Hello,

We sell science kits through museum shops, gift shops and by post, and would like to add a wooden, solar-powered Mars rover. It should be a desk-size, six-wheeled model that a family builds in an afternoon and then watches drive. We expect to sell 30,000 a year. It is a middle-priced gift: cost matters, but the finished rover has to earn its place on a shelf.

The buyer puts it together by hand, with no tools, liquid glue or soldering. The kit must lie in a box 40 mm deep inside.

The rover runs on sunlight alone, with 3 V and 0.24 W in full sun and no battery. It only needs to go straight ahead on a table or a hard indoor floor, carrying nothing. Please keep it below 120 mm/s, so that a child can catch it before the table ends.

It should look like a real rover, with a robot arm, a camera on a mast, an antenna, vents and a solar panel. Arm, mast, antenna and panel are posed by hand and must stay where they are put. The panel has to follow the sun, from 10 to 60 degrees off level. Children will push it with a finger when they aim it; allow for 5 N at its pivot.

In any pose it must fit a shelf space 220 mm long, 105 mm wide and 140 mm high. The built rover should weigh no more than 150 g.

It will live indoors, often on a sunny windowsill. Nothing of ours has to fit onto it. Materials, suppliers and ways of making it are up to you.

Kind regards

# The design

**What a quarter of a watt has to move**

I aim for 125 g, a weight of 1.23 N. The wheels are 30 mm across with 18 lugs, so the rover steps from lug to lug. Half a gap is 6.2 degrees, so the weight is lifted at a lever of 15 × sin 6.2° = 1.6 mm, which takes 2.0 mN m. Friction on the 2.5 mm axle adds about 0.3 × 1.23 × 1.25 = 0.5 mN m. The drive needs some 2.5 mN m.

The panel gives 80 mA. The motor takes 22 mA to idle, and I estimate that the other 58 mA make 0.35 mN m.

- Two stages, 15.2:1, would give about 0.35 × 15.2 × 0.79 = 4.2 mN m, but 3,500 rpm would become 230 rpm and 360 mm/s. That is three times the limit.
- Three stages, 10:40, 10:40 and 10:38, make 60.8:1. They give 0.35 × 60.8 × 0.7 = 15 mN m at most, of which I count on 10, and 58 rpm, or 90 mm/s.

I take three.

**Flat plates that hold without glue**

The box is 40 mm deep, so the rover has to come apart into flat pieces. Moulded shells would fill the box and wouldn't be wood. I use 2 mm basswood plywood, and 3 mm for the wheels and the panel rib only. By my estimate the 2 mm plates weigh about 65 g; at 3 mm they would add 32 g and take the rover past 150 g.

Plain slots can't hold such sheets, whose thickness varies by 0.1 mm either way, so most joints grip a tab by its width, which the laser sets. The slot is 0.06 mm shorter than its tab and has a 0.14 mm nib on both end walls. The nibs crush by 0.34 mm in all, and still by 0.14 mm when tab and slot each stray by 0.1 mm.

**Six wheels on the floor, two of them driven**

A working rocker suspension would look right, but it needs loaded pivots and a link between the sides, and a flat table doesn't call for it. The legs only imitate one: two 2 mm steel shafts pin each leg to the body. Three rigid axles would then let a small error lift the driven pair, so the rear shafts ride in upright slots, free to move 0.3 mm down and 0.8 mm up.

Each idle wheel runs between an inner and an outer leg, kept 14 mm apart by seven spacers at each end of both mount shafts. Wheel and collars take 9 + 2 × 1.8 = 12.6 mm, which leaves 1.4 mm of side play. With seven thin spacers and three thick wheel plies, 0.4 mm remains.

A wheel is two rims and a spoked disc on three beech pegs, with two hub washers. Soft LDPE sleeves with square shanks key it to its shaft. One sleeve grips with about 17 N mm by estimate, above the drive's 15, and each wheel has two.

**The gearbox in the belly**

Motor, gears and driven axle sit in a narrow box that hangs through the floor. Its two walls carry the axle and both gear pins, so the same two plates set the gear centres. A motor plate and a ring hang on those pins, and two ties, half-lapped into them, butt on both walls. That leaves 10.5 mm for the 10 mm gear clusters.

The motor arrives with its pinion pressed on. The pinion is 7.4 mm across and the motor's boss 6 mm, so a closed hole couldn't pass over one and fit the other. The motor plate has an open fork that slides in behind the pinion.

The last mesh carries 15 / 11.4 = 1.3 N. On a 2.4 mm face of module 0.6 that is about 1.3 / (2.4 × 0.6 × 0.3) = 3 MPa, which is little for acetal.

**Joints that stay where they are put**

Arm, mast and antenna turn on 3 mm beech pins. A plain round seat would be tight or loose with every change of a few hundredths. The eyes that hold a pose are slit, so that two jaws spring on the pin and drag with an estimated 4 to 16 N mm each.

- Shoulder: a 6 g arm with its weight 45 mm out needs 2.6 N mm; two eyes give at least 8.
- Lower mast joint: 6 g at 29 mm needs 1.7 N mm; two eyes give at least 8.
- Camera: under 6 g at 15 mm needs 0.9 N mm; its one eye gives at least 4.

The panel's carrier ends in split tenons, whose prongs spring in round holes of the struts.

**Aiming the panel**

A panel fixed to the deck couldn't follow the sun. This one pivots above the tail, between struts on a single rib that runs through both body sides. The 5 N push puts 2.5 N on each end. At its root a tenon is two prongs, 1.3 mm wide and 2 mm thick, which see 2.5 × 4.9 / 2 / 0.56 = 11 MPa. The outer strut also springs each prong in by 0.2 mm, 6.8 mm from its root. That alone makes about 1.5 × 10,000 × 0.2 × 1.3 / 6.8² = 84 MPa, above basswood's 60, so the tips must be narrower or the prongs longer. Where it passes through the body sides the rib is only 7 mm high, and the push twists it with 2.5 × 23 = 58 N mm. In 2 mm plywood that would be 3.6 × 58 / (7 × 2²) = 7.5 MPa, about the shear strength of solid basswood, with no margin. So the rib is cut from the wheels' 3 mm sheet and sees 3.9 × 58 / (7 × 3²) = 3.6 MPa, about half of that strength. It still needs a test.

**Making 30,000 a year**

There are 87 different plywood shapes, some with webs near 1 mm. Punching would need a die for every shape, so the laser cuts them all and engraves the seams. It cuts no blind holes, so the pegs of nose, wheels and instrument lens show in their faces. The engraved fins, vent flaps, camera sides and instrument covers need a left and a right hand.

Gears and sleeves are moulded, as the volume pays for the tools. Gate marks on the three larger gears lie in dimples, clear of the running faces. Plain shafts are cut from stainless wire, the stepped drive axle is headed, and pins are sawn from beech dowel.

I buy a 300-size 3 V motor, 24.4 mm across, a small slide switch, a 60 × 30 × 2.5 mm panel, and foam tape to stick it down.

**Two wires**

Panel, switch and motor come soldered together. The 0.9 mm leads leave the panel's rear edge, hang in a loop that allows for the tilt, and enter through the tail lattice. A tapered slit in the rear bulkhead wedges them, so a tug doesn't reach the motor's tags. Without a switch, only shade would stop the rover. On a sunny windowsill it would set off by itself and drop over the edge, perhaps onto a child, so a slide switch breaks the red lead. A closed hole in the deck grips it all round, and its knob stands 3 mm out between the circuit plates and the antenna. Only that grip holds it, so a hard push down on the knob is still to be tested. The leaflet must say to switch off before the rover goes on a sill; left on, it still drives away. That hazard stays open until the kit has a stand that lifts the driven wheels, which isn't drawn yet.

**Building it and opening it again**

The gearbox closes first. The floor goes on next, with panel and switch passed up through its window, then chin, tail, body sides and nose. The switch is pushed up into the deck, and the leads are laid in before the deck shuts the body. Legs and idle wheels follow, then the driven wheels, which push on from outside. Most deck fittings, the mast and the arm are built on the table and pushed in, and the panel comes last. The driven wheels pull off again, but the motor is reached only by taking the body apart, and crushed nibs grip less the second time.

**Check against the brief**

- Length, 220 mm: met; 180 mm as posed, 186 with the wire loop, and under 200 with the arm at full stretch.
- Width, 105 mm: met, 92 mm over the mount shafts.
- Height, 140 mm: met; 105 mm as posed, 126 with mast raised and camera looking up.
- Mass, 150 g: 125 g by estimate; to be weighed.
- Box depth, 40 mm: met; the thickest piece is the 24.4 mm motor.
- Supply, 3 V and 0.24 W, no battery: met.
- Speed below 120 mm/s: 90 mm/s at 3 V, and 108 at the panel's open 3.6 V; met only if the motor is bought to at most 3,850 rpm at 3 V.
- Driving on a hard floor: 10 mN m against 2.5; to be tested in the sun, also for drift, though one axle turns both driven wheels.
- Panel from 10 to 60 degrees: met, 6 to 72; the flat end needs the antenna lowered.
- Holding a pose: to be tested, also for wear; by estimate the slit eyes hold three times their load or more. The drag of the panel's prongs is still to be worked out.
- Sunny windowsill: not shown; how far its heat slackens the LDPE sleeves and slit eyes is to be tested.
- 5 N on the panel: missed by estimate until the prongs are redrawn; the 3 mm rib sees 3.6 MPa against about 7; to be tested.
- Assembly by hand: no tools or liquid glue by design; thumb forces to be tested. An afternoon for some 245 pieces is to be timed; if it runs over, the wheels must come assembled.
- Cost: not costed; laser time, moulds and bought parts must be priced before release.

Weak spots: the axle gear hangs 3.2 mm above the floor with no cover, so carpet fluff will find it. The slit eyes are the most delicate wood in the kit. The mount shafts stand 1.5 mm out of their caps and need covers.

design.py (build123d, millimetres) builds the pieces and their assembly, and ends with product, the parts list, where each made piece names the folder of its shop programs. Its other words: bodies: what moves as one, the first standing still; joins: how the copies of a body hold; joints: a tree, each at 0 in the pose drawn; holds_by: the pair that keeps a setting, or hand, or load; stops: copies that meet at the end of a range; loops: pins that close a linkage; couples: gears, screws, belts and cables; rolls: how it runs on the floor; cables: drawn only; order: each copy with the way it comes from, and how far; show: about six seconds of the product at work; along: threaded on before the wire is fixed; yearly: how many are made in a year; spec: the ratings, loads, sizes and flows of such a product; drives: what moves each axis; tools: tool points with their payload. Part 1 of 3:

FILE: design.py
"""Solar Mars rover: a kit of laser-cut plywood that is pushed together without glue.

The nose points to -y, +x is the rover's left, and y = 0 is the driven axle.
Points of two numbers are (y, z) on upright plates that run fore and aft, and (x, along) on the others.
A wall is (point, angle): a cross plate starts there, and its thickness lies to the left of that direction.
"""
import math

from build123d import *


# Stock and fits
T = 2  # basswood ply
WHEEL_T = 3  # ply of the wheels and the panel rib
PLY_SPREAD = 0.1  # the sheets are sanded and graded to this, either way
GRIP = 0.06  # every slot is this much under its tab
NIB, NIB_WIDTH = 0.14, 0.8  # a nib on both walls crushes: 0.34 in all, and 0.14 if tab and slot each stray 0.1
PLAY = 0.2  # running holes
GAP = 2 * PLY_SPREAD  # between plates that slide on each other
LEAD_IN = 0.3  # on tabs, pins and bores
RECESS = 0.5  # keys and tenons end this far behind the face
SHAFT = 2  # steel shafts
PIN = 3  # wooden pivot pins
PIN_LENGTHS = {"short": 6, "deck": 4 * T, "middle": 10.5, "mast": 15, "shoulder": 19}
PEG, PEG_LENGTH = 2, 2 * T  # pegs that hold two plates face to face, pushed flush on the table
SEAT_GRIP, SEAT_NIBS, SEAT_BITE = 0.02, (0, 120, 240), 0.13  # a round seat is this much under size, and its nibs crush so deep
JAW_NIBS, JAW_SLIT = (60, 120, 240, 300), 0.5  # a posed joint's seat is slit, so its jaws spring 0.15 open and drag 4 to 16 N mm
GROOVE = 0.3  # width and depth of the engraved seams and vents
RIGHT_LEFT = (-1, 1)


def step(point, angle, along, across=0):
    """The point that lies so far along a direction, and so far to its left."""
    c, s = math.cos(math.radians(angle)), math.sin(math.radians(angle))
    return point[0] + along * c - across * s, point[1] + along * s + across * c


def heading(a, b):
    return math.degrees(math.atan2(b[1] - a[1], b[0] - a[0]))


def knee(a, from_a, b, from_b):
    """Where two links from a and b meet, to the right of the line from a to b."""
    span = math.dist(a, b)
    return step(a, heading(a, b) - math.degrees(math.acos((from_a**2 + span**2 - from_b**2) / (2 * from_a * span))), from_a)


def cos(angle):
    return math.cos(math.radians(angle))


def sin(angle):
    return math.sin(math.radians(angle))


# Body
HALF = 24.5  # to the outside of the sides
INSIDE = HALF - T
DECK_Z, DECK_FRONT, DECK_REAR = 61, -47.7, 35.5
DECK_TABS = [(-40, -32), (-24, -16), (9, 17), (24, 32)]
CHIN_Y, CHIN_FOOT, CHIN_TOP, TAIL_Y = -56.5, 29, 44, 28.5
CHIN_WALL, CHIN_TABS = ((CHIN_Y + T, 0), 90), [(34.3, 38.3)]
CHIN_FINGERS = [(-18.5, -12), (-5.5, 5.5), (12, 18.5)]
FLOOR_RISE = 4.7
FLOOR_WALL, FLOOR_LENGTH = ((CHIN_Y, CHIN_FOOT), FLOOR_RISE), (TAIL_Y - CHIN_Y) / cos(FLOOR_RISE)
FLOOR_TABS = [(7, 15), (31, 39), (47, 54), (62, 70)]
FLOOR_WINDOW, FLOOR_SLOT_END = (29, 71), 76  # for the gear train and the belly sides
NOSE_ANGLE, NOSE_HEIGHT, NOSE_FOOT, BEZEL_LIP = 68, 17.7, (CHIN_Y, 44.8), 0.8
BEZEL_WALL, GRILLE_WALL = (NOSE_FOOT, NOSE_ANGLE), (step(NOSE_FOOT, NOSE_ANGLE, 0, -T), NOSE_ANGLE)
GRILLE_TABS = [(2.5, 6.3), (10, 14)]
GRILLE_SLOTS, GRILLE_SLOT_W = [(5.1, 18.8), (8.1, 16.2), (11.1, 13.8)], 1.5  # height, length
LAMP_HOLES, LAMP_HOLE = [(18, 11.7), (15, 11.7), (12, 11.7), (18.8, 9.2), (16, 9.2), (13.2, 9.2), (16.8, 6.7), (14.2, 6.7), (17.9, 4.2), (15.3, 4.2)], 1.5
LAMP_WINDOW = [(9.4, 12.8), (18, 12.8), (20.2, 11), (20.2, 4.8), (17.8, 3.1), (14, 3.1)]
GRILLE_WINDOW = [(12.7, 1.7), (6.9, 13.8), (8.1, 15)]
LAMP_COVER = [(8.1, 15), (19, 15), (22.5, 12.2), (22.5, 4), (19, 1.2), (14.5, 1.2), (12.7, 1.7)]
BEZEL_PEGS = [(-20.5, 15.8), (20.5, 15.8)]  # they show in the face, as the laser cuts no blind hole
TAIL_WALL, TAIL_TABS = (step(*FLOOR_WALL, FLOOR_LENGTH), 90), [(3, 6)]
TAIL_FINGERS = [(-17.5, -10.5), (-3.5, 3.5), (10.5, 17.5)]
TAIL_HOLE = (6, 4.6), 1.5
TAIL_TENONS = [(-14, -8), (8, 14)]  # up through the slope
SLOPE_ANGLE, SLOPE_LENGTH, SLOPE_INSIDE = 28, 13, 4.5
SLOPE_WALL, SLOPE_TABS = ((TAIL_Y, 44.8), SLOPE_ANGLE), [(3, 8)]
LATTICE_WALL, LATTICE_HEIGHT, LATTICE_TABS = (step(*SLOPE_WALL, SLOPE_LENGTH), 104), 9.8, [(3.2, 6.2)]
LATTICE_WINDOWS = [[(2.8, 3.8), (11, 3.8), (7, 7.6)], [(9, 8.4), (18, 8.4), (13.4, 4)], [(16, 3.8), (21.2, 3.8), (21.2, 8)]]
LATTICE_MOUTH = [(0, 4.2), (4.8, 8.4), (1.3, 8.4), (1.3, 11)]  # the leads are laid in from above
HANDLE_ALONG, HANDLE_TENON = 6, (17.6, 21)  # square to the slope
HANDLE_OUTLINE = [(17.5, -7.6), (20, -6.4), (21, -4), (21, -2.6), (21.8, -2), (21.8, 0), (16.8, 0), (16.8, -2), (18.2, -2.6), (17.8, -4.2), (16.2, -5)]
BULKHEAD_PLACES = 25, 80  # along the floor
BULKHEAD_WALLS = [(step(*FLOOR_WALL, s), 90 + FLOOR_RISE) for s in BULKHEAD_PLACES]
BULKHEAD_HEIGHT, BULKHEAD_TABS, BULKHEAD_FOOT = 23, [(4.5, 9.5)], (17, 21)
SLIT_X, SLIT_DEPTH, SLIT_WIDTHS = -6, 6, (1.4, 2.6)  # both leads are wedged into it from above, which relieves the motor's tags
SWITCH_AT, SWITCH, SWITCH_KNOB, SWITCH_TRAVEL = (3.2, 14.5), (8.5, 3.7, 3.5), (2, 1.5, 3), 2  # lies fore and aft in the deck, flush with its top
SWITCH_TAG, SWITCH_PITCH = (0.6, 0.4, 3), 2.5
SIDE_SLOT, SIDE_SLOT_SIZE = (-1.5, 57.8), (7, 2)
RING_AT, RING_COG, RING_BORE = (-14.5, 37), (11.2, 9.6, 7, 1.8, 2.4), 5.6
RING_KEY, RING_PRONG = 6.8, 1.1
FIN_YS, FIN_TAB = (-43.7, -37), (50.5, 57)
FIN_OUTLINE = [(0, 45.2), (5, 45), (10.7, 54), (10.7, 57), (5, 58.5), (0, 58.5)]
FIN_RIB, FIN_RIB_X, FIN_RIB_Z, FIN_RIB_PITCH, FIN_RIBS = 0.8, 4.9, 54.6, 4.3, 3

# Vent flaps
FLAP_X, FLAP_Z, FLAP_OPEN = HALF + 2.7, 56, 58
FLAP_TENONS, FLAP_SEAT = (2.4, 2), 2.8  # the hole is 0.32 under the front tenon's diagonal, and holds it; the rear one only guides
LUG_YS, LUG_TAB = (-28, 14), (52.5, 57)
LUG_OUTLINE = [(0, 52), (3.6, 52), (5.8, 54.2), (5.8, 57.8), (3.6, 60.2), (0, 60.2)]
FLAP_OUTLINE = [(-26.8, 2.1), (-12, 2.1), (-11, 1.6), (11.5, 1.6), (12.8, 1.1), (12.8, -6.5), (10.5, -8.8), (-3.5, -8.8), (-5, -10.2), (-20, -10.2), (-26.8, -6)]
FLAP_EYE, FLAP_EYE_D, FLAP_EYE_BARS = (-18, -3.8), 6.8, (0.8, 1.8)
FLAP_LOUVRES = [(4.5, 9), (4.4, 11), (4.2, 11.4), (4.2, 11.4)]  # y, length
FLAP_LOUVRE_TOP, FLAP_LOUVRE_PITCH, FLAP_LOUVRE_W = -0.2, 2.3, 1.45
FLAP_EYE_COVER = [(1.6, -4.3), (3.8, -3), (4.4, -1.7), (5.2, -1.3), (5.2, 1.3), (4.4, 1.7), (3.8, 3), (1.6, 4.3)]
FLAP_COVER, FLAP_COVER_AT, FLAP_COVER_CORNER = (14.6, 9.4), (4.3, -3.6), 1.5
FLAP_BAND, FLAP_BAND_SPAN, FLAP_RIBS, FLAP_RIB_PITCH, FLAP_RIB_RISE = (-11.5, -5), (-10.2, 1.6), 7, 1.4, 2

# Legs and wheels
AXLE_Z, WHEEL_YS = 15, (-74, 0, 39)
FRONT_AXLE, DRIVE_AXLE, REAR_AXLE = ((y, AXLE_Z) for y in WHEEL_YS)
MOUNTS = FRONT_MOUNT, REAR_MOUNT = (-43.7, 35), (18, 44.7)
SPACERS, SPACER_TURN = 7, 19
OUTER_LEG_X = HALF + (SPACERS + 1.5) * T
REAR_FLOAT = (-0.3, 0.8)  # the rear wheels ride in slots, so that they don't lift the driven ones
FRONT_SPACER_COG, REAR_SPACER_COG = (13.4, 11.8, 8, 2.2, 2.8), (10.4, 9.2, 6, 3.2, 3.6)
CAP_RINGS = 0.4, 0.8  # seams of the hub covers, as shares of their diameter
LEG_OUTLINE = [(-77.3, 18.5), (-78, 14.5), (-75.8, 11.7), (-73, 11), (-45.5, 27.7), (-35, 31.6), (-10, 37.6), (5, 39.9), (16, 40.5), (27.5, 27.5), (36.3, 13.3), (42, 16.3), (34, 31.5), (24.5, 42.5), (20.5, 48.8), (16.5, 49.7), (-44, 41.3), (-47.7, 40.2)]
LEG_END_R = 3.3
LEG_WINDOWS = [
    [(-70.5, 19), (-65, 23.6), (-60.8, 22), (-68.8, 17)],
    [(-62.7, 25.2), (-53.3, 32.5), (-50.7, 28), (-58.3, 23.7)],
    [(-36.3, 39.8), (-25, 41.6), (-17.7, 39), (-34.5, 34.6)],
    [(-16.4, 42.8), (6.8, 46), (7, 43), (-11.5, 40.4)],
    [(20.5, 39), (22.8, 41), (31.5, 30.7), (36.7, 22), (34.7, 20.8), (28.9, 30)],
]
TIE_BAR_OUTLINE = [(0, 11.7), (39, 11.7), (36, 18), (30, 24.5), (28, 21), (0, 18.3)]
TIE_BAR_WINDOWS = [[(4.5, 13.6), (12, 13.6), (14.5, 17.4), (4.5, 16.6)], [(14.6, 13.6), (25.5, 13.6), (23.5, 18), (17, 17.6)], [(26, 17.6), (28, 14), (33, 14.4), (36.2, 19.6), (32.5, 18.6)]]
TOE_WALL, TOE_LENGTH, TOE_EDGES, TOE_TAB = (FRONT_AXLE, 159), 17.2, (-4.7, 3.7), (-3.3, 0.7)
TOE_WINDOWS = [[(-87.2, 21.4), (-84, 20.5), (-82.7, 17), (-86.7, 18.3)], [(-82.3, 19.8), (-79, 18.9), (-77.3, 15.2), (-80.8, 16.2)]]
END_PLATE, END_CORNER, END_NICK, END_DENT = 14.4, 1.2, (2.2, 1), (5, 0.5)
END_WEB = 1.3  # closes the slot round the leg's tab, so that the plate can't swing onto the tread
END_SEAM, END_LAMP_DS = [(6.6, 6.6), (3.8, 3.2), (3.8, 1.2), (4.3, 0.6)], (4.2, 6.2)
WHEEL_X, WHEEL_D, WHEEL_WIDTH = HALF + 4.5, 30, 3 * WHEEL_T  # x of the inner face
WHEEL_COG, RIM_BORE, RIM_BUMPS, RIM_BUMP = (WHEEL_D, 27.8, 18, 2, 3.2), 21.2, 9, 1.6
SPOKES, SPOKE_W, SPOKE_WINDOW_D = 6, 3.7, 19.6
WHEEL_PEGS, WHEEL_PEG, WHEEL_PEG_R = 3, 2.5, 12.5
HUB_COG = (8.8, 7.8, 6, 2.6, 3.2)
COLLAR, COLLAR_LENGTH, COLLAR_EDGE = 6, 1.8, 0.4  # the thickest wheel keeps 0.4 of side play in the thinnest fork
SLEEVE_SQUARE, SLEEVE_SHANK = 3.8, 4.3  # keys the wheel to its shaft
SLEEVE_BORE, SLEEVE_EASE = SHAFT - 0.1, 0.1  # only the soft collar grips: about 17 N to push on, and 17 N mm to turn
SHAFT_LENGTHS = {"mount": 92, "axle": 81, "wheel": 21, "gear": 32}
AXLE, AXLE_FLOAT = 2.5, 0.5  # the axle is thicker between its wheels, which stop on the two steps
AXLE_STEP_X = HALF + T + AXLE_FLOAT
DRIVEN_X = AXLE_STEP_X + COLLAR_LENGTH
WHEEL_SHAFT_X = HALF - 1.5

# Belly box
BELLY = 16  # half width
BELLY_Z, BELLY_FRONT, BELLY_REAR = 8, -14.3, 15.5
BELLY_FLOOR_WALL, BELLY_FLOOR_TABS = ((0, BELLY_Z), 0), [(-9.5, -4), (3.5, 9.5)]
BELLY_REAR_WALL, BELLY_REAR_SPAN, BELLY_REAR_TABS = ((BELLY_REAR, BELLY_Z), 75), (2.1, 27.6), [(6, 11), (17, 22)]
BELLY_LEAN = -68
BELLY_FRONT_WALL, BELLY_FRONT_SPAN, BELLY_FRONT_TABS = ((BELLY_FRONT, BELLY_Z), BELLY_LEAN), (-13.6, -2.2), [(-10.5, -5.5)]
STEP_WALL, STEP_LENGTH, STEP_TABS, STEP_LIP = ((-27.4, 21.5), 0), 7.4, [(3.2, 6.4)], 1.3
BROW_WALL, BROW_HEIGHT, BROW_TABS, BROW_FINGERS = (STEP_WALL[0], BELLY_LEAN), 9.6, [(-7.6, -4)], [(-11, -6.5), (-2.3, 2.3), (6.5, 11)]
BELLY_SHOULDERS = 25.4, 79.5  # its ends, along the floor
BELLY_CROWN, BELLY_CROWN_ENDS = [(5, 49), (-13, 55), (-21, 55)], (8, 4.5)  # stands up through the floor, for the upper gear pin and the motor tie
GEAR_SLOT_X, GEAR_SLOT = 7.8, (5.3, 24.5)

# Gear train: 10:40, 10:40 and 10:38, 60.8 in all
MODULE, PRESSURE_ANGLE, SHIFT, BACKLASH = 0.6, 20, 0.3, 0.14
PINION_TEETH, WHEEL_TEETH, AXLE_TEETH = 10, 40, 38
RATIO = (WHEEL_TEETH / PINION_TEETH) ** 2 * AXLE_TEETH / PINION_TEETH
STAGE, MOTOR_BEARING = MODULE * (PINION_TEETH + WHEEL_TEETH) / 2, 210
SECOND_PIN = step(DRIVE_AXLE, 90, MODULE * (PINION_TEETH + AXLE_TEETH) / 2 + PLAY / 2)  # the loaded axle rides at the top of its holes
FIRST_PIN = step(SECOND_PIN, 90, STAGE)
MOTOR_AT = step(FIRST_PIN, MOTOR_BEARING, STAGE)
GEAR_FACE, GEAR_BORE, GEAR_BOSS, GEAR_BOSS_H, GEAR_HUB, CLUSTER_LENGTH = 2, 2.1, 6, 0.4, 3.8, 10
FIRST_PINION, SECOND_PINION, DRAFT = CLUSTER_LENGTH - GEAR_FACE - 2 * GEAR_BOSS_H, 4.3, 1
GEAR_GRIP = 0.05  # the maker presses the motor's pinion and the axle's gear on
GATE_R, DIMPLE, DIMPLE_DEPTH = 6, 4, 0.5  # the gate's pip lies in a dimple of the web, clear of the running faces
AXLE_GEAR_X, AXLE_GEAR_FACE, AXLE_GEAR_HUB, AXLE_GEAR_LENGTH = 9.5, 2.4, 5.5, 5
AXLE_COLLAR, AXLE_COLLAR_END = 3.4, BELLY - T - AXLE_FLOAT  # the gear stops on one face, and the other runs by the belly side
END_PLAY = 0.5  # of the cluster gears; two ties fix it
MOTOR_X = BELLY - 2 * T - CLUSTER_LENGTH - END_PLAY
MOTOR_RING_X, CRADLE_R, CRADLE_EYE_R = -5, 14, 3
FORK_NIBS = 0, 90, 180  # on both walls and at the bottom of the motor plate's fork
MOTOR_TIE_AT, GEAR_TIE_AT, TIE_DEPTH, TIE_HORN = (-17, 52.5), (14.5, 28), 5, 3  # where the ties are half-lapped into the cradle
MOTOR_TIE_TOP = DECK_Z - T - PLAY  # deck and floor keep the ties in their laps
GEAR_TIE_TOP = CHIN_FOOT + (GEAR_TIE_AT[0] - T / 2 - CHIN_Y) * math.tan(math.radians(FLOOR_RISE)) - PLAY
TIE_FINGER, TIE_FINGER_LENGTH = 2.2, 5  # reaches down behind the motor
MOTOR_D, MOTOR_BODY, MOTOR_CAP, MOTOR_TAG, MOTOR_SHAFT_L, MOTOR_BOSS, MOTOR_BOSS_H = 24.4, 12.3, 2.5, 2.5, 8, 6, 1.2  # 300-size can
MOTOR_TAG_R, MOTOR_RPM = 8, 3500
PINION_BORE_DEPTH, PINION_FLOOR = MOTOR_SHAFT_L - T - 0.3, 1  # blind, so that it stops on the shaft's end
# Straight knurls under the gear and under the wheels' inner collars, from the rover's middle; listed, not modelled
GEAR_KNURL, WHEEL_KNURL = (AXLE_GEAR_X - AXLE_GEAR_LENGTH, AXLE_GEAR_X - RECESS), (AXLE_STEP_X + RECESS, DRIVEN_X + RECESS)

# Arm
ARM_X, SHOULDER, UPPER_ARM, UPPER_ARM_ANGLE = 2, (-67.5, 40), 24.3, 120.5
ELBOW = step(SHOULDER, UPPER_ARM_ANGLE, UPPER_ARM)
TIE_EYE, BAR_EYE, WRIST_EYE = (8, 5), (-4.8, 7.5), (-26, -15.7)  # from the elbow
TIE_PIN, BAR_PIN, WRIST_PIN = (step(ELBOW, 0, *eye) for eye in (TIE_EYE, BAR_EYE, WRIST_EYE))
CRANK, TIE, EYE_R, CRANK_R = 10.8, 16.7, 2.8, 4.5
CRANK_PIN = knee(SHOULDER, CRANK, TIE_PIN, TIE)
FOREARM_X = T + GAP  # middles of the plates, from the arm's middle
TOOL_X, UPPER_ARM_X = FOREARM_X + T, FOREARM_X + T + GAP
CHEEK_X = UPPER_ARM_X + T
BRACKET_X = CHEEK_X + T + GAP
UPPER_ARM_R, ROOT_R, CHEEK_R, CHEEK_LENGTH, CHEEK_PEGS = 3.6, 4.7, 5.3, 11, [(8.3, -2.7), (8.3, 2.7)]
BRACKET_R, BRACKET_TOP, BRACKET_FOOT, BRACKET_TAB = 5.9, 4, (-2, 2), (-4, 2)
SHELF_Z, SHELF_TAB, SHELF_NOSE = 34, (-3, 3), [(BRACKET_X + T / 2, -4.5), (4, -7.5), (2.8, -7.5), (2, -8.7)]
FOREARM_WEB = [(-17, 2), (-20, -6.3)]  # behind the tool cheek's bar: it carries the tool past the elbow's slit
FOREARM_OUTLINE = [(9.4, 2.7), (7, 7.6), (3.5, 7.5), (-3.8, 10), (-7.5, 7), *FOREARM_WEB, (-26, -10.3), (-28.3, -14.3), (-24, -17.3), (-22, -13.6), (-5.5, -3.7), (2.5, -3.2)]
ELBOW_R, ELBOW_STOP = 4.3, 4  # degrees down: the crank's pin meets the upper arms there, 4 before the tie is straight
SHOULDER_EYE, ELBOW_EYE = (0, 10.5, 180), (186, 9, 340)  # a slit's heading and length, and the heading of its mouth
ELBOW_RELIEF = 1.2  # the elbow's slit ends in a round hole
SOLE_WALL, SOLE_SEAT, SOLE_TAB = ((-37.3, -11.6), -34.6), (-10, 11), (-4, 4)
TOOL_OUTLINE = [(-27, -15), (-23.6, -14.4), (-25.1, -12), (-25.3, -7.8), (-3.4, 5.1), (-6.2, 9.9), (-30.4, -3.9), (-32.1, -4.3), (-36.8, -1.4), (-37.8, -2.5), (-40.1, -2.8), (-43.6, -1.4), (-45.9, -4.1)]
TOOL_WINDOW = [(-40, -5.8), (-35.1, -5.2), (-30.8, -11.6), (-32.4, -12.6)]
SOLE, SOLE_CORNER, SOLE_NICK = 19, 4, (3.4, 2)

# Mast and camera
MAST_X, MAST_Y, STAY_Z, MAST_Z = -13, -34, 69, 79
MAST_PIVOT, STAY_PIVOT = (MAST_Y, MAST_Z), (MAST_Y, STAY_Z)
MAST_LINK, MAST_ANGLE, STAY, ROCKER = 16, 28, 18.2, 7.2
CAMERA_PIVOT = step(MAST_PIVOT, MAST_ANGLE, MAST_LINK)
ROCKER_PIN = knee(STAY_PIVOT, STAY, CAMERA_PIVOT, ROCKER)
POST_X, LINK_X, CAP_X = (k * (T + GAP) for k in (1, 2, 3))
POST_R, POST_TAB, POST_OUTLINE = 4, (-4, 4), [(5.5, 65), (3.5, 68.5), (3.5, 79)]
LINK_RS, LINK_WAIST, CAP_D, STAY_R = (4.3, 3.5), 2.7, 6.2, 2
LINK_EYE, KEEL_EYE, KEEL_JAW = (0, 8.5, 180), (140, 10, 320), 220
FOOT_OUTLINE = [(3.8, -8.7), (6.6, -6.2), (6.6, -3.4), (5.8, -2.6), (5.8, 2.6), (6.6, 3.4), (6.6, 6), (4.6, 8)]
CAMERA_PITCH, CAMERA_EYE = -5, (22.7, -14.1)  # the pivot, from the upper front edge
CAMERA_AT = step(CAMERA_PIVOT, CAMERA_PITCH, -CAMERA_EYE[0], -CAMERA_EYE[1])
CAMERA_HALF, CAMERA_HEIGHT, CAMERA_TOP, CAMERA_FLOOR = 11, 16, 24.5, 9.5
CAMERA_WING = [(26.5, 0), (28.7, -2), (28.7, -6), (26.5, -8), (16, -8)]
CAMERA_TOP_TABS, CAMERA_FRONT_TABS, CAMERA_FLOOR_TABS = [(5.7, 9.7), (12.7, 16.7), (19.7, 23.4)], [(-6.5, -2.8), (-13, -9.6)], [(3.4, 7)]
CAMERA_FINGERS = [(-6.6, -2.6), (2.6, 6.6)]
CAMERA_EAR = [(2, CAMERA_TOP), (5.5, 26.5), (CAMERA_HALF - T, 26.5), (CAMERA_HALF - T, CAMERA_TOP)]
SIDE_VENT_AT, SIDE_VENT, SIDE_VENTS, SIDE_VENT_PITCH = (20.2, -4.2), (2.8, 0.9), 4, 2.15
SIDE_SEAMS = [[(2, -10.2), (4.6, -10.2), (6.8, -8), (16, -8)], [(2, -12), (4.4, -12), (6.3, -13.2), (11.7, -13.2)], [(2, -12.8), (4.1, -12.8), (6, -14), (11.1, -14)]]
SIDE_SCREW = (3.8, -7.8), 1.4
HATCH_AT, HATCH_DS, TOP_VENT_AT, TOP_VENT, TOP_VENTS, TOP_VENT_PITCH = (0, 10.5), (6.6, 8.8), (6, 19.5), 4, 5, 0.9
TOP_SEAMS = [[(0, 5.3), (3.7, 5.3), (5.5, 7.2), (11, 7.2)], [(4.4, 10.5), (9, 10.5)], [(2.2, 14.3), (4.5, 18.3), (9, 18.3)]]
FRONT_SEAMS = [[(5.5, -2), (8.5, -4), (11, -4)], [(4.5, -2.3), (8.2, -4.8), (11, -4.8)], [(4.7, -6.7), (6.6, -6.7), (8, -9.2), (9, -9.2)]]
BRACE_SPAN, BRACE_Z = (20, 23.4), -8
KEEL_TAB, KEEL_LAP, KEEL_R = (4, 7.5), 16, 3.6
KEEL_FIN = [(12, 0), (14, 2), (19.5, 3.8), (23.5, 3.6), (25.5, 1.5), (26.5, -4), (25.5, -10)]
LENS_D, LENS_BORES, LENS_KEY, HOOD_COG, HOOD_BORE = 10, (3.4, 5, 6.4), 7.4, (11.8, 10.2, 8, 1.2, 2), 7

# Deck instrument
BOX_X, BOX_HALF, BOX_FRONT, BOX_REAR, BOX_TOP = 10, 6, -46, -31, 72
BOX_SIDE_FOOT, BOX_END_FOOT, BOX_END_TAB = (-41.5, -35.5), (-2, 2), (64.7, 68)
BOX_LID_FRONT, BOX_LID_TAB, BOX_LENS, BOX_LENS_Z = -47.7, (-42.3, -35.3), 6.4, 66.3
BOX_COVER_OUTLINE = [(-47.7, 72), (-33.5, 72), (-30.5, 69.6), (-30.5, 66), (-32.5, 64.2), (-40, 64.2), (-42.5, 67.6), (-47.7, 67.6)]
BOX_LOUVRE_AT, BOX_LOUVRE, BOX_LOUVRES, BOX_LOUVRE_PITCH = (-35.7, 65.7), (8.2, 0.8), 3, 1.45
LID_HATCH_AT, LID_HATCH_DS, LID_VENT_AT, LID_VENT, LID_VENTS, LID_VENT_PITCH = (0, -36.7), (4.4, 6), (3.7, -43.6), 2.4, 5, 0.8
LENS_GRILLE_D, LENS_BAR_XS = 4.8, (-1.3, 1.3)

# Deck frame, rails and circuit plates
FRAME_X, RAIL_X, RAIL_SPAN, RAIL_FEET = -10, 4.5, (-2.5, 27.8), [(1, 6), (19, 24)]
FRAME_OUTLINE = [(5, -10.5), (7.5, -8), (7.5, 18), (10, 22.5), (10, 31), (7, 34)]
FRAME_HOLE, FRAME_SLOT, RAIL_LAP = ((0, -6.5), 1.8), ((0, 30.8), (8, 1.6)), 2.5
CIRCUIT_WALLS, CIRCUIT, CIRCUIT_CORNER, CIRCUIT_LAP = [((0.2, 63.9), 27), ((8.7, 70.2), 53)], (13.4, 8.4), 1, 0.8
RAIL_TOOTH, RAIL_UPPER_SEAT, RAIL_LOWER_SEAT = 1.2, (9, -0.6), (8.2, -0.8)  # teeth at both ends of each circuit plate
RAIL_TOP = [(27.3, 75.7), (25.7, 78.2), (14.4, 78)]
RAIL_WINDOWS = [[(16.3, 76), (24.7, 76), (24.7, 71.5), (18.8, 71.5)], [(8.5, 64.7), (25.3, 64.7), (25.3, 69.4), (17.7, 69.2), (15, 72.2)]]
BLADE_AT, BLADE_LENGTH, BLADE_RS, BLADE_TURNS = (0, -19), 17, (3.5, 2), (-18, 0)
REST_AT, REST, REST_CORNER, REST_LOBE, REST_BULGE = (11.5, -3), 12.6, 2, 3, 0.8
REST_WINDOW = [(2.7, 0), (5, -2.8), (5, 2.8)]
ARCH_X, ARCH_YS, ARCH_RS, ARCH_LEG = 6.5, (-12.5, 6.5), (5, 3), 0.6

# Antenna
ANTENNA_X, ANTENNA_PIVOT, ANTENNA_Z = 13, (18, 68), 77.3
ANTENNA_BASE, ANTENNA_BASE_Y, ANTENNA_BASE_CORNER = (13, 15), 19.5, 3
ANTENNA_R, ANTENNA_FOOT, ANTENNA_TAB = 4.5, (-2.5, 2.5), (-0.5, 3.5)
STAND_OUTLINE = [(-3.5, 1), (-2, 9.3), (4.6, 9.3), (3, 6), (3.6, 0)]
STAND_EYE = (84, 8, 264)
DISH_Y, DISH_R, DISH_CAP_R = -19.5, 7, 4.8
ANTENNA_OUTLINE = [(3.5, -15), (2, -12), (2, -5), (4, -1.5), (4, 4.5), (2.5, 5.5), (2.5, 8.5)]

# Solar panel and its carrier
PANEL_PIVOT, PANEL_TILT = (33, 78.5), -28
PANEL_SEAT = 4.2
PANEL_TENON, PANEL_TIP, PRONG_ROOT = 3.6, 4.1, 26.5  # a tenon is split into two prongs, whose tips the outer strut springs in by 0.2 each
CARRIER_HALF, CARRIER_SPAN, CARRIER_PITCH = 30, (-8, 18.5), 12.8
CARRIER_TRIANGLES = [[(-5.2, -5.3), (5.2, -5.3), (0, 0.9)], [(-5.2, 15.8), (5.2, 15.8), (0, 9.6)]]
CARRIER_CELL = [(0, -3.4), (5.4, 3), (5.4, 7.5), (0, 13.9)]
STRUT_X = CARRIER_HALF + 2 * PLAY  # inner face
STRUT_OUTLINE = [(25.5, 78.5), (25.8, 81), (29.5, 82.8), (46.5, 81.3), (47.5, 79.3), (39, 78.3), (34.6, 73), (33, 57), (30.3, 54), (24.5, 55.2), (22.8, 59), (29.3, 74), (29, 78)]
RIB_T = WHEEL_T  # a push on the panel twists the rib, and 2 mm would leave no margin
RIB_WALL, RIB_FOOT, RIB_LAP = ((29, 54.4), 76), -3, 6
RIB_TOP = (DECK_Z - T - step(*RIB_WALL, 0, RIB_T)[1]) / sin(RIB_WALL[1])  # the rib runs through the body, and the deck holds it down
RIB_KEEL, RIB_GATE = -5.5, (7, -1.5)  # its depth between the sides, and the notch for the leads
RIB_OUTLINE = [(0, RIB_FOOT), (6, -2.6), (13, -0.6), (13.6, 1), (13.6, 8.6), (12.3, 10), (12.3, 15.4), (10.4, 16.8), (5, 16.8), (0, 12)]
CLIP_AT, CLIP_LAP = 5.4, 2.4
CLIP_OUTLINE = [(4.6, 0), (4.6, 2), (2.8, 3), (2.4, 4.6), (1.2, 5.6)]
PANEL, PANEL_Y, TAPE, TAPE_X, TAPE_Y = (60, 30, 2.5), 6, (14, 22, 0.8), 21.5, 5  # the tape is thinner than the leads, so the carrier pinches them
CELL, CELL_X, CELL_DEPTH, FINGERS, FINGER_W, BUS_W = (47, 26), 1.5, 0.2, 9, 0.25, 1
PADS, PAD_D, LEAD_D = [(4.5, 6), (8.3, 6)], 2.5, 0.9  # minus and plus, over a window of the carrier
LEAD_LOOP = [(10, 59, 64, -90), (6, 50, 57, 180), (0, 38.5, 57.3, 194)]  # x, y, z and heading of the slack
LEAD_HEIGHT = BULKHEAD_HEIGHT - SLIT_DEPTH * (SLIT_WIDTHS[1] - 2 * LEAD_D) / (SLIT_WIDTHS[1] - SLIT_WIDTHS[0])
LEAD_RUN = [(SLIT_X, *step(*BULKHEAD_WALLS[1], LEAD_HEIGHT, T / 2)), (-12.4, 4, 52)]  # through the slit and over the gear pin
LEAD_DIP = (LEAD_RUN[-1][0], MOTOR_TIE_AT[0], 43)  # the front tag's lead passes under the tie's finger
LEAD_TURN = -1.2, SWITCH_AT[1], 55  # where the red lead has turned towards the switch


# Sketch features, used inside a BuildSketch
def outline(points, radius=0, mode=Mode.ADD):
    face = Face(Wire.make_polygon([Vector(*p) for p in points]))
    add(face.fillet_2d(radius, face.vertices()) if radius else face, mode=mode)


def window(points, radius=0.4):
    outline(points, radius, Mode.SUBTRACT)


def flipped(points):
    return [(-x, y) for x, y in reversed(points)]


def both_halves(points):
    return points + [p for p in flipped(points) if p[0]]


def strip(xs, ys, mode=Mode.ADD):
    with Locations((sum(xs) / 2, sum(ys) / 2)):
        Rectangle(abs(xs[1] - xs[0]), abs(ys[1] - ys[0]), mode=mode)


def tight(span):
    return min(span) + GRIP / 2, max(span) - GRIP / 2


def ply(middle):
    return middle - T / 2, middle + T / 2


def roomy(span):
    """Wide enough for the thickest sheets."""
    spare = PLY_SPREAD * round(abs(span[1] - span[0]) / T) / 2
    return min(span) - spare, max(span) + spare


def nibbed(xs, ys, x_nib, y_nib=0):
    """The corners of a slot with a nib in the middle of its x walls, and of its y walls."""
    corners = [(max(xs), min(ys)), (max(xs), max(ys)), (min(xs), max(ys)), (min(xs), min(ys))]
    points = []
    for a, b, nib in zip(corners, corners[1:] + corners[:1], (x_nib, y_nib) * 2):
        wall = [(-NIB_WIDTH / 2, 0), (0, nib), (NIB_WIDTH / 2, 0)] if nib else []
        points += [a, *(step(a, heading(a, b), math.dist(a, b) / 2 + along, high) for along, high in wall)]
    return points


def gripping(span, walls):
    """A notch grips its tab's width. A mortise, one ply across, grips its thickness too."""
    if math.isclose(abs(walls[1] - walls[0]), T):
        return nibbed(tight(span), roomy(walls), NIB, NIB)
    return nibbed(tight(span), walls, NIB)


def lapping(span, walls):
    """A half lap grips the thickness of its mate."""
    return nibbed(roomy(span), walls, NIB + tight(span)[0] - roomy(span)[0])


def locating(span, walls):
    """A notch that only places its tab, where other joints hold both plates."""
    return nibbed((min(span) - PLAY / 2, max(span) + PLAY / 2), walls, 0)


def slot_x(xs, ys, form=gripping):
    """A slot or notch that grips along x."""
    window(form(xs, ys), 0)


def slot_y(xs, ys, form=gripping):
    window([(x, y) for y, x in form(ys, xs)], 0)


def tenon(xs, ys):
    """A tab with its corners eased; it starts inside its plate."""
    octagon(abs(xs[1] - xs[0]), abs(ys[1] - ys[0]), LEAD_IN, (sum(xs) / 2, sum(ys) / 2))


def disc(at, radius):
    with Locations(at):
        Circle(radius)


def holes(diameter, *places):
    with Locations(*places or [(0, 0)]):
        Circle(diameter / 2, mode=Mode.SUBTRACT)


def pin_seats(diameter, *places, nibs=SEAT_NIBS):
    """Round holes whose nibs crush on a pin, peg or shaft."""
    for at in places or [(0, 0)]:
        holes(diameter - SEAT_GRIP, at)
        for nib in nibs:
            disc(step(at, nib, diameter / 2 - SEAT_BITE + NIB_WIDTH / 2), NIB_WIDTH / 2)


def sprung_eye(at, angle, length, mouth):
    """A pivot seat between two jaws, which a slit frees from the rim to so far past the pin. Each jaw bears on two nibs."""
    pin_seats(PIN, at, nibs=[angle + nib for nib in JAW_NIBS])
    for way, reach in ((angle, length), (mouth, 2 * PIN)):
        with Locations(step(at, way, reach / 2)):
            SlotOverall(reach, JAW_SLIT, rotation=way, mode=Mode.SUBTRACT)


def square_seat():
    span = tight((-SLEEVE_SQUARE / 2, SLEEVE_SQUARE / 2))
    window(nibbed(span, span, NIB, NIB), 0)


def panel_with_tabs(half, span, tabs):
    """A cross plate that lies between two sides, with tabs through both."""
    strip((-half, half), span)
    for tab in tabs:
        tenon((-half - T, half + T), tab)


def seats(wall, tabs, depth=(-1, T), form=gripping):
    """Notches for the tabs of a cross plate."""
    with Locations(Location(wall[0], wall[1])):
        for tab in tabs:
            slot_x(tab, depth, form)


def finger_depth(corner):
    """How deep fingers go where two plates meet at that angle."""
    return T * sin(corner) if corner >= 90 else T / math.tan(math.radians(corner / 2))


def fingers(spans, half, ys):
    """Leaves only these spans of an edge standing."""
    ends = [-half - T - 1, *(x for span in spans for x in span), half + T + 1]
    for xs in zip(ends[::2], ends[1::2]):
        strip(xs, ys, Mode.SUBTRACT)


def link(length, r0, r1, waist=None):
    """Two round ends on the x axis, joined by their tangents or by a narrower waist."""
    disc((0, 0), r0)
    disc((length, 0), r1)
    if waist:
        strip((0, length), (-waist, waist))
    else:
        lean = math.degrees(math.acos((r0 - r1) / length))
        outline([step((0, 0), lean, r0), step((0, 0), -lean, r0), step((length, 0), -lean, r1), step((length, 0), lean, r1)])


def cog(tip, root, count, top, foot):
    """A disc with flat lugs: the diameters over and between them, their number, and their width at the top and the foot."""
    Circle(root / 2)
    start = math.sqrt(root**2 - foot**2) / 2 - 0.05
    with PolarLocations(0, count):
        outline([(start, -foot / 2), (tip / 2, -top / 2), (tip / 2, top / 2), (start, foot / 2)])
    Circle(tip / 2, mode=Mode.INTERSECT)


def eight_corners(width, height, corner):
    x, y = width / 2, height / 2
    return both_halves([(x - corner, -y), (x, corner - y), (x, y - corner), (x - corner, y)])


def octagon(width, height, corner, at=(0, 0)):
    with Locations(at):
        outline(eight_corners(width, height, corner))


def spur(teeth):
    """Involute teeth with round roots, the first on +x. Pinions are shifted out and topped, wheels shifted in."""
    shift, addendum = (SHIFT, 0.85) if teeth == PINION_TEETH else (-SHIFT, 1)
    pitch = MODULE * teeth / 2
    base, root, tip = pitch * cos(PRESSURE_ANGLE), pitch + MODULE * (shift - 1.25), pitch + MODULE * (shift + addendum)
    thickness = MODULE * (math.pi / 2 + 2 * shift * math.tan(math.radians(PRESSURE_ANGLE))) - BACKLASH / 2

    def involute(radius):
        angle = math.acos(min(base / radius, 1))
        return math.tan(angle) - angle

    def flank(radius, tooth, hand):
        return step((0, 0), 360 * tooth / teeth + hand * math.degrees(thickness / (2 * pitch) + involute(pitch) - involute(radius)), radius)

    with BuildLine() as rim:
        for k in range(teeth):
            for hand in (-1, 1):
                ThreePointArc(*(flank(r, k, hand) for r in (base, (base + tip) / 2, tip)))
            Line(flank(tip, k, -1), flank(tip, k, 1))
            ThreePointArc(flank(base, k, 1), step((0, 0), 360 * (k + 0.5) / teeth, root), flank(base, k + 1, -1))
    make_face(rim.edges())


UP = Align.CENTER, Align.CENTER, Align.MIN
DOWN = Align.CENTER, Align.CENTER, Align.MAX
THROUGH = (0, T)


# Engraved seams and vents: each is a line that the beam follows
def seam(points, closed=False):
    return Wire.make_polygon([Vector(*p) for p in points], close=closed)


def rings(at, *diameters):
    return [Wire.make_circle(d / 2, Plane((*at, 0))) for d in diameters]


def vents(at, angle, length, count, pitch, width=0):
    """A row of bars that lie along a direction, each to the left of the last; with a width, their outlines."""
    half = (length - width) / 2
    bars = [seam([step(at, angle, s * half, k * pitch) for s in RIGHT_LEFT]) for k in range(count)]
    return [bar.offset_2d(width / 2) if width else bar for bar in bars]


def engrave(lines):
    """Grooves in the upper face, inside a BuildPart."""
    for line in lines:
        groove = Face(line.offset_2d(GROOVE / 2), [line.offset_2d(-GROOVE / 2)] if line.is_closed else [])
        extrude(Pos(0, 0, T) * groove, amount=GROOVE, dir=(0, 0, -1), mode=Mode.SUBTRACT)


def other_hand(part):
    """The right side's piece, with its engraving on the outside too."""
    with BuildPart() as piece:
        mirror(part, about=Plane.YZ)
    return piece.part


# Body
def make_body_side():
    with BuildPart() as piece:
        with BuildSketch():
            nose_top = step(*BEZEL_WALL, (DECK_Z - NOSE_FOOT[1]) / sin(NOSE_ANGLE))
            tail_top = step(*LATTICE_WALL, (DECK_Z - LATTICE_WALL[0][1]) / sin(LATTICE_WALL[1]))
            outline([FLOOR_WALL[0], TAIL_WALL[0], SLOPE_WALL[0], LATTICE_WALL[0], tail_top, nose_top, NOSE_FOOT])
            for wall, tabs in ((FLOOR_WALL, FLOOR_TABS), (SLOPE_WALL, SLOPE_TABS), (LATTICE_WALL, LATTICE_TABS)):
                seats(wall, tabs)
            seats(TAIL_WALL, TAIL_TABS, form=locating)
            for wall, tabs in ((CHIN_WALL, CHIN_TABS), (GRILLE_WALL, GRILLE_TABS), (((0, DECK_Z - T), 0), DECK_TABS)):
                seats(wall, tabs, (0, T + 1))
            for wall in BULKHEAD_WALLS:
                seats(wall, BULKHEAD_TABS, THROUGH)
            with Locations(Location(*RIB_WALL)):
                slot_y((RIB_FOOT, RIB_TOP + 2 * T), (0, RIB_T), lapping)
            for ys, tab in ((FIN_YS, FIN_TAB), (LUG_YS, LUG_TAB)):
                for y in ys:
                    slot_y(ply(y), tab)
            pin_seats(SHAFT, *MOUNTS)
            with Locations(SIDE_SLOT):
                SlotOverall(*SIDE_SLOT_SIZE, mode=Mode.SUBTRACT)
        extrude(amount=T)
    return piece.part


def make_floor():
    with BuildPart() as piece:
        with BuildSketch():
            panel_with_tabs(INSIDE, (0, FLOOR_LENGTH), FLOOR_TABS)
            for span in CHIN_FINGERS:
                slot_x(span, (-1, finger_depth(90 - FLOOR_RISE)))
            for span in TAIL_FINGERS:
                slot_x(span, (FLOOR_LENGTH - finger_depth(90 + FLOOR_RISE), FLOOR_LENGTH + 1))
            strip([s * (BELLY - T + 2 * NIB) for s in RIGHT_LEFT], tight(FLOOR_WINDOW), Mode.SUBTRACT)
            for s in RIGHT_LEFT:
                slot_y(ply(s * (BELLY - T / 2)), (FLOOR_WINDOW[0], FLOOR_SLOT_END))
                for along in BULKHEAD_PLACES:
                    slot_x([s * x for x in BULKHEAD_FOOT], (along - T, along))
        extrude(amount=T)
    return piece.part


def make_deck():
    with BuildPart() as piece:
        with BuildSketch():
            panel_with_tabs(INSIDE, (DECK_FRONT, DECK_REAR), DECK_TABS)
            for s in RIGHT_LEFT:
                slot_y(ply(MAST_X + s * POST_X), [MAST_Y + y for y in POST_TAB])
                slot_y(ply(BOX_X + s * (BOX_HALF - T / 2)), BOX_SIDE_FOOT)
                slot_y(ply(ANTENNA_X + s * POST_X), [ANTENNA_PIVOT[0] + y for y in ANTENNA_FOOT])
                for foot in RAIL_FEET:
                    slot_y(ply(FRAME_X + s * RAIL_X), foot)
                for y in ARCH_YS:
                    slot_x([ARCH_X + s * r for r in ARCH_RS], ply(y))
            slot_x([BOX_X + x for x in BOX_END_FOOT], (BOX_FRONT, BOX_FRONT + T))
            slot_x([BOX_X + x for x in BOX_END_FOOT], (BOX_REAR - T, BOX_REAR))
            pin_seats(PIN, BLADE_AT, REST_AT)
            spans = [tight((at - size / 2, at + size / 2)) for at, size in zip(SWITCH_AT, (SWITCH[1], SWITCH[0]))]
            window(nibbed(*spans, NIB, NIB), 0)  # for the switch
        extrude(amount=T)
    return piece.part


def make_chin_plate():
    with BuildPart() as piece:
        with BuildSketch():
            panel_with_tabs(INSIDE, (CHIN_FOOT, CHIN_TOP), CHIN_TABS)
            fingers(CHIN_FINGERS, INSIDE, (CHIN_FOOT - 1, CHIN_FOOT + finger_depth(90 - FLOOR_RISE)))
            for x in (-BRACKET_X, 0, BRACKET_X):
                slot_y(ply(ARM_X + x), [SHOULDER[1] + z for z in BRACKET_TAB])
            slot_x([ARM_X + x for x in SHELF_TAB], (SHELF_Z - T, SHELF_Z))
            with Locations(RING_AT):
                slot_y(ply(0), (-RING_KEY / 2, RING_KEY / 2))
        extrude(amount=T)
    return piece.part


def make_grille():
    with BuildPart() as piece:
        with BuildSketch():
            panel_with_tabs(INSIDE, (0, NOSE_HEIGHT), GRILLE_TABS)
            for height, length in GRILLE_SLOTS:
                end, edge = length / 2, GRILLE_SLOT_W / 2
                window(both_halves([(end - edge, height - edge), (end, height), (end - edge, height + edge)]), 0)
            holes(LAMP_HOLE, *LAMP_HOLES, *flipped(LAMP_HOLES))
            pin_seats(PEG, *BEZEL_PEGS)
        extrude(amount=T)
    return piece.part


def bezel_seams():
    return [seam(LAMP_COVER), seam(flipped(LAMP_COVER))]


def make_bezel():
    with BuildPart() as piece:
        with BuildSketch():
            strip((-HALF, HALF), (-BEZEL_LIP, NOSE_HEIGHT))
            for points in (LAMP_WINDOW, flipped(LAMP_WINDOW), both_halves(GRILLE_WINDOW)):
                window(points, 0)
            pin_seats(PEG, *BEZEL_PEGS)
        extrude(amount=T)
        engrave(bezel_seams())
    return piece.part

def make_tail_wall():
    height = SLOPE_WALL[0][1] - T * math.tan(math.radians(SLOPE_ANGLE)) - TAIL_WALL[0][1]
    with BuildPart() as piece:
        with BuildSketch():
            panel_with_tabs(INSIDE, (0, height), TAIL_TABS)
            fingers(TAIL_FINGERS, INSIDE, (-1, finger_depth(90 + FLOOR_RISE)))
            for span in TAIL_TENONS:
                tenon(span, (height - 1, height + 2 * T))
            holes(TAIL_HOLE[1], TAIL_HOLE[0])
        extrude(amount=T)
    return piece.part


TAIL_CORNER = 180 - LATTICE_WALL[1] + SLOPE_ANGLE


def make_tail_slope():
    with BuildPart() as piece:
        with BuildSketch():
            panel_with_tabs(INSIDE, (-SLOPE_INSIDE, SLOPE_LENGTH), SLOPE_TABS)
            fingers(TAIL_FINGERS, INSIDE, (SLOPE_LENGTH - finger_depth(TAIL_CORNER), SLOPE_LENGTH + 1))
            for span in TAIL_TENONS:
                slot_x(span, (-T / cos(SLOPE_ANGLE), T * math.tan(math.radians(SLOPE_ANGLE))))  # long enough for the slanting wall
            for s in RIGHT_LEFT:
                slot_x([s * x for x in HANDLE_TENON], (HANDLE_ALONG - T, HANDLE_ALONG))
        extrude(amount=T)
    return piece.part


def make_tail_lattice():
    with BuildPart() as piece:
        with BuildSketch():
            panel_with_tabs(INSIDE, (0, LATTICE_HEIGHT), LATTICE_TABS)
            for span in TAIL_FINGERS:
                slot_x(span, (-1, finger_depth(TAIL_CORNER)))
            for points in LATTICE_WINDOWS:
                window(points)
                window(flipped(points))
            window(both_halves(LATTICE_MOUTH), 0.3)
        extrude(amount=T)
    return piece.part


def make_tail_handle():
    with BuildPart() as piece:
        with BuildSketch():
            outline(both_halves(HANDLE_OUTLINE), 0.5)
            for s in RIGHT_LEFT:
                tenon([s * x for x in HANDLE_TENON], (-1, T))
        extrude(amount=T)
    return piece.part


def make_bulkhead():
    with BuildPart() as piece:
        with BuildSketch():
            panel_with_tabs(INSIDE, (T, BULKHEAD_HEIGHT), BULKHEAD_TABS)
            for s in RIGHT_LEFT:
                tenon([s * x for x in BULKHEAD_FOOT], (0, T + 1))
            with Locations((SLIT_X, BULKHEAD_HEIGHT)):
                window(both_halves([(SLIT_WIDTHS[0] / 2, -SLIT_DEPTH), (SLIT_WIDTHS[1] / 2, 0)]), 0)
        extrude(amount=T)
    return piece.part


def make_nose_ring():
    with BuildPart() as piece:
        with BuildSketch():
            cog(*RING_COG)
            holes(RING_BORE)
            slot_y(ply(0), (-RING_KEY / 2, RING_KEY / 2))
        extrude(amount=T)
    return piece.part


def make_nose_key():
    """A fork in the chin plate, whose prongs carry the two rings"""
    with BuildPart() as piece:
        with BuildSketch():
            tenon((RECESS - 2 * T, 1.5 * T), (-RING_KEY / 2, RING_KEY / 2))
            strip((-2 * T, 0), (RING_PRONG - RING_KEY / 2, RING_KEY / 2 - RING_PRONG), Mode.SUBTRACT)
        extrude(amount=T)
    return piece.part


def fin_ribs():
    face = Face(seam(FIN_OUTLINE, closed=True))
    bars = vents((FIN_RIB_X + FIN_RIB / 2, FIN_RIB_Z), 90, 2 * HALF, 2, FIN_RIB)
    for k in range(FIN_RIBS):
        bars += vents((0, FIN_RIB_Z - k * FIN_RIB_PITCH - FIN_RIB / 2), 0, 2 * HALF, 2, FIN_RIB)
    return [Wire(face.intersect(bar.edge()).edges()) for bar in bars]


def make_side_fin():
    with BuildPart() as piece:
        with BuildSketch():
            outline(FIN_OUTLINE, 0.4)
            tenon((-T, 1), FIN_TAB)
        extrude(amount=T)
        engrave(fin_ribs())
    return piece.part


def make_right_side_fin():
    return other_hand(make_side_fin())


def make_flap_lug():
    with BuildPart() as piece:
        with BuildSketch():
            outline(LUG_OUTLINE, 1)
            tenon((-T, 1), LUG_TAB)
            holes(FLAP_SEAT, (FLAP_X - HALF, FLAP_Z))
        extrude(amount=T)
    return piece.part


def flap_seams():
    eye = seam([step(FLAP_EYE, 0, *point) for point in both_halves(FLAP_EYE_COVER)], closed=True)
    cover = seam([step(FLAP_COVER_AT, 0, *point) for point in eight_corners(*FLAP_COVER, FLAP_COVER_CORNER)], closed=True)
    band = [seam([(y, z) for z in FLAP_BAND_SPAN]) for y in FLAP_BAND]
    feet = [FLAP_BAND_SPAN[0] + (k + 0.5) * FLAP_RIB_PITCH for k in range(FLAP_RIBS)]
    return [eye, cover, *band, *(seam([(FLAP_BAND[0], z), (FLAP_BAND[1], z + FLAP_RIB_RISE)]) for z in feet)]


def make_vent_flap():
    with BuildSketch() as eye:
        Circle(FLAP_EYE_D / 2)
        for s in RIGHT_LEFT:
            strip((-FLAP_EYE_D, FLAP_EYE_D), [s * y for y in FLAP_EYE_BARS], Mode.SUBTRACT)
    with BuildPart() as piece:
        with BuildSketch():
            outline(FLAP_OUTLINE)
            for s, y, width in zip(RIGHT_LEFT, LUG_YS, FLAP_TENONS):
                tenon((y - s * T, y + s * T / 2), (-width / 2, width / 2))
            with Locations(FLAP_EYE):
                add(eye.sketch, mode=Mode.SUBTRACT)
            for k, (y, length) in enumerate(FLAP_LOUVRES):
                with Locations((y, FLAP_LOUVRE_TOP - k * FLAP_LOUVRE_PITCH)):
                    SlotOverall(length, FLAP_LOUVRE_W, mode=Mode.SUBTRACT)
        extrude(amount=T)
        engrave(flap_seams())
    return piece.part


def make_right_vent_flap():
    return other_hand(make_vent_flap())


# Belly box and motor cradle
def make_belly_side():
    step_z = STEP_WALL[0][1] - STEP_LIP
    front, rear = FLOOR_WINDOW[0], FLOOR_SLOT_END
    rear_step = [step(*FLOOR_WALL, *point) for point in ((BELLY_SHOULDERS[1], 0), (rear, 0), (rear, BELLY_CROWN_ENDS[1]))]
    front_step = [step(*FLOOR_WALL, *point) for point in ((front, BELLY_CROWN_ENDS[0]), (front, 0), (BELLY_SHOULDERS[0], 0))]
    with BuildPart() as piece:
        with BuildSketch():
            lobe = [step(*BROW_WALL, STEP_LIP / sin(-BELLY_LEAN)), step(*BELLY_FRONT_WALL, (step_z - BELLY_Z) / sin(BELLY_LEAN))]
            outline([BELLY_FRONT_WALL[0], BELLY_REAR_WALL[0], *rear_step, *BELLY_CROWN, *front_step, *lobe])
            for wall, tabs in ((BELLY_FLOOR_WALL, BELLY_FLOOR_TABS), (BELLY_REAR_WALL, BELLY_REAR_TABS), (BELLY_FRONT_WALL, BELLY_FRONT_TABS), (BROW_WALL, BROW_TABS)):
                seats(wall, tabs)
            seats(STEP_WALL, STEP_TABS, THROUGH)
            holes(AXLE + PLAY, DRIVE_AXLE)
            pin_seats(SHAFT, FIRST_PIN, SECOND_PIN)
        extrude(amount=T)
    return piece.part


def make_belly_floor():
    with BuildPart() as piece:
        with BuildSketch():
            panel_with_tabs(BELLY - T, (BELLY_FRONT, BELLY_REAR), BELLY_FLOOR_TABS)
            with Locations((GEAR_SLOT_X, DRIVE_AXLE[0])):
                RectangleRounded(*GEAR_SLOT, 2, mode=Mode.SUBTRACT)
        extrude(amount=T)
    return piece.part


def make_belly_rear():
    with BuildPart() as piece:
        with BuildSketch():
            panel_with_tabs(BELLY - T, BELLY_REAR_SPAN, BELLY_REAR_TABS)
        extrude(amount=T)
    return piece.part


def make_belly_front():
    with BuildPart() as piece:
        with BuildSketch():
            panel_with_tabs(BELLY - T, BELLY_FRONT_SPAN, BELLY_FRONT_TABS)
        extrude(amount=T)
    return piece.part


def make_belly_step():
    with BuildPart() as piece:
        with BuildSketch():
            panel_with_tabs(BELLY - T, (0, STEP_LENGTH), STEP_TABS)
            for span in BROW_FINGERS:
                slot_x(span, (-1, finger_depth(180 + BELLY_LEAN)), locating)
        extrude(amount=T)
    return piece.part


def make_belly_brow():
    with BuildPart() as piece:
        with BuildSketch():
            panel_with_tabs(BELLY - T, (-BROW_HEIGHT, 0), BROW_TABS)
            fingers(BROW_FINGERS, BELLY - T, (-finger_depth(180 + BELLY_LEAN), 1))
        extrude(amount=T)
    return piece.part


def cradle(radius, bore, nibs, forked=False):
    """A plate round the motor that sits on both gear pins, with a horn for each tie"""
    upper, lower = MOTOR_TIE_AT, GEAR_TIE_AT
    horns = [[step(at, 0, s * TIE_HORN, TIE_DEPTH / 2) for s in (1, -1)] for at in (lower, upper)]
    with BuildPart() as piece:
        with BuildSketch():
            disc(MOTOR_AT, radius)
            arm = [step(SECOND_PIN, 250, CRADLE_EYE_R), step(lower, 0, TIE_HORN, -TIE_DEPTH), *horns[0], step(lower, 180, TIE_HORN)]
            back = [step(SECOND_PIN, 0, CRADLE_EYE_R, CRADLE_EYE_R), step(FIRST_PIN, 0, CRADLE_EYE_R, CRADLE_EYE_R), step(upper, 0, TIE_HORN)]
            outline([step(MOTOR_AT, 290, radius / 2), *arm, *back, *horns[1], step(upper, 180, TIE_HORN), step(MOTOR_AT, 165, radius - 1)], 0.5)
            for y, z in (lower, upper):
                slot_x(ply(y), (z, z + TIE_DEPTH / 2 + 1), lapping)
            if forked:
                with Locations(Location(MOTOR_AT, MOTOR_BEARING)):
                    window(both_halves([((bore - SEAT_GRIP) / 2, 0), (bore / 2 + LEAD_IN, CRADLE_R)]), 0)
            pin_seats(bore, MOTOR_AT, nibs=nibs)
            pin_seats(SHAFT, FIRST_PIN, SECOND_PIN)
        extrude(amount=T)
    return piece.part


def make_motor_plate():
    """Its seat is a fork, square to the line of the gears' centres, that slides onto the motor's boss behind the pinion"""
    return cradle(MOTOR_D / 2 - 2, MOTOR_BOSS, [MOTOR_BEARING - nib for nib in FORK_NIBS], forked=True)


def make_motor_ring():
    return cradle(CRADLE_R, MOTOR_D, range(0, 360, 60))


def cradle_tie(top):
    """Butts on both belly sides, and its two laps fix where motor plate and ring stand between them"""
    strip((T - BELLY, BELLY - T), (-TIE_DEPTH / 2, top))
    for x in (MOTOR_RING_X, MOTOR_X + T / 2):
        slot_x(ply(x), (-TIE_DEPTH / 2 - 1, 0), lapping)


def make_motor_tie():
    back = MOTOR_X - MOTOR_BODY - PLAY
    with BuildPart() as piece:
        with BuildSketch():
            cradle_tie(MOTOR_TIE_TOP - MOTOR_TIE_AT[1])
            tenon((back - TIE_FINGER, back), (-TIE_DEPTH / 2 - TIE_FINGER_LENGTH, 0))
        extrude(amount=T)
    return piece.part


def make_gear_tie():
    with BuildPart() as piece:
        with BuildSketch():
            cradle_tie(GEAR_TIE_TOP - GEAR_TIE_AT[1])
        extrude(amount=T)
    return piece.part


# Gears, shafts and motor
def bore_with_lead_in(diameter, length, draft=0):
    """The section that is taken out of a moulded hub."""
    low, high = diameter / 2, diameter / 2 + length * sin(draft)
    outline([(0, 0), (low + LEAD_IN, 0), (low, LEAD_IN), (high, length - LEAD_IN), (high + LEAD_IN, length), (0, length)])


def gate_dimple(web):
    """In the underside of a gear's web, inside a BuildPart."""
    with Locations((GATE_R, 0, web)):
        Cone(DIMPLE / 2, DIMPLE / 2 - DIMPLE_DEPTH, DIMPLE_DEPTH, align=UP, mode=Mode.SUBTRACT)


def make_motor_pinion():
    length, bore = PINION_FLOOR + PINION_BORE_DEPTH, (SHAFT - GEAR_GRIP) / 2
    with BuildPart() as piece:
        with BuildSketch():
            spur(PINION_TEETH)
        extrude(amount=length)
        with BuildSketch(Plane.XZ):
            outline([(0, PINION_FLOOR), (bore, PINION_FLOOR), (bore, length - LEAD_IN), (bore + LEAD_IN, length), (0, length)])
        revolve(axis=Axis.Z, mode=Mode.SUBTRACT)
    return piece.part


def cluster_gear(pinion_face):
    """Thrust boss, wheel, pinion and thrust hub, free on a steel pin"""
    web = GEAR_BOSS_H + GEAR_FACE
    with BuildPart() as piece:
        Cylinder(GEAR_BOSS / 2, GEAR_BOSS_H, align=UP)
        with BuildSketch(Plane.XY.offset(GEAR_BOSS_H)):
            spur(WHEEL_TEETH)
        extrude(amount=GEAR_FACE)
        with BuildSketch(Plane.XY.offset(web)):
            spur(PINION_TEETH)
        extrude(amount=pinion_face)
        with BuildSketch(Plane.XY.offset(web + pinion_face)):
            Circle(GEAR_HUB / 2)
        extrude(amount=CLUSTER_LENGTH - web - pinion_face, taper=DRAFT)
        with BuildSketch(Plane.XZ):
            bore_with_lead_in(GEAR_BORE, CLUSTER_LENGTH, DRAFT / 2)
        revolve(axis=Axis.Z, mode=Mode.SUBTRACT)
        gate_dimple(GEAR_BOSS_H)
    return piece.part


def make_first_gear():
    return cluster_gear(FIRST_PINION)


def make_second_gear():
    return cluster_gear(SECOND_PINION)
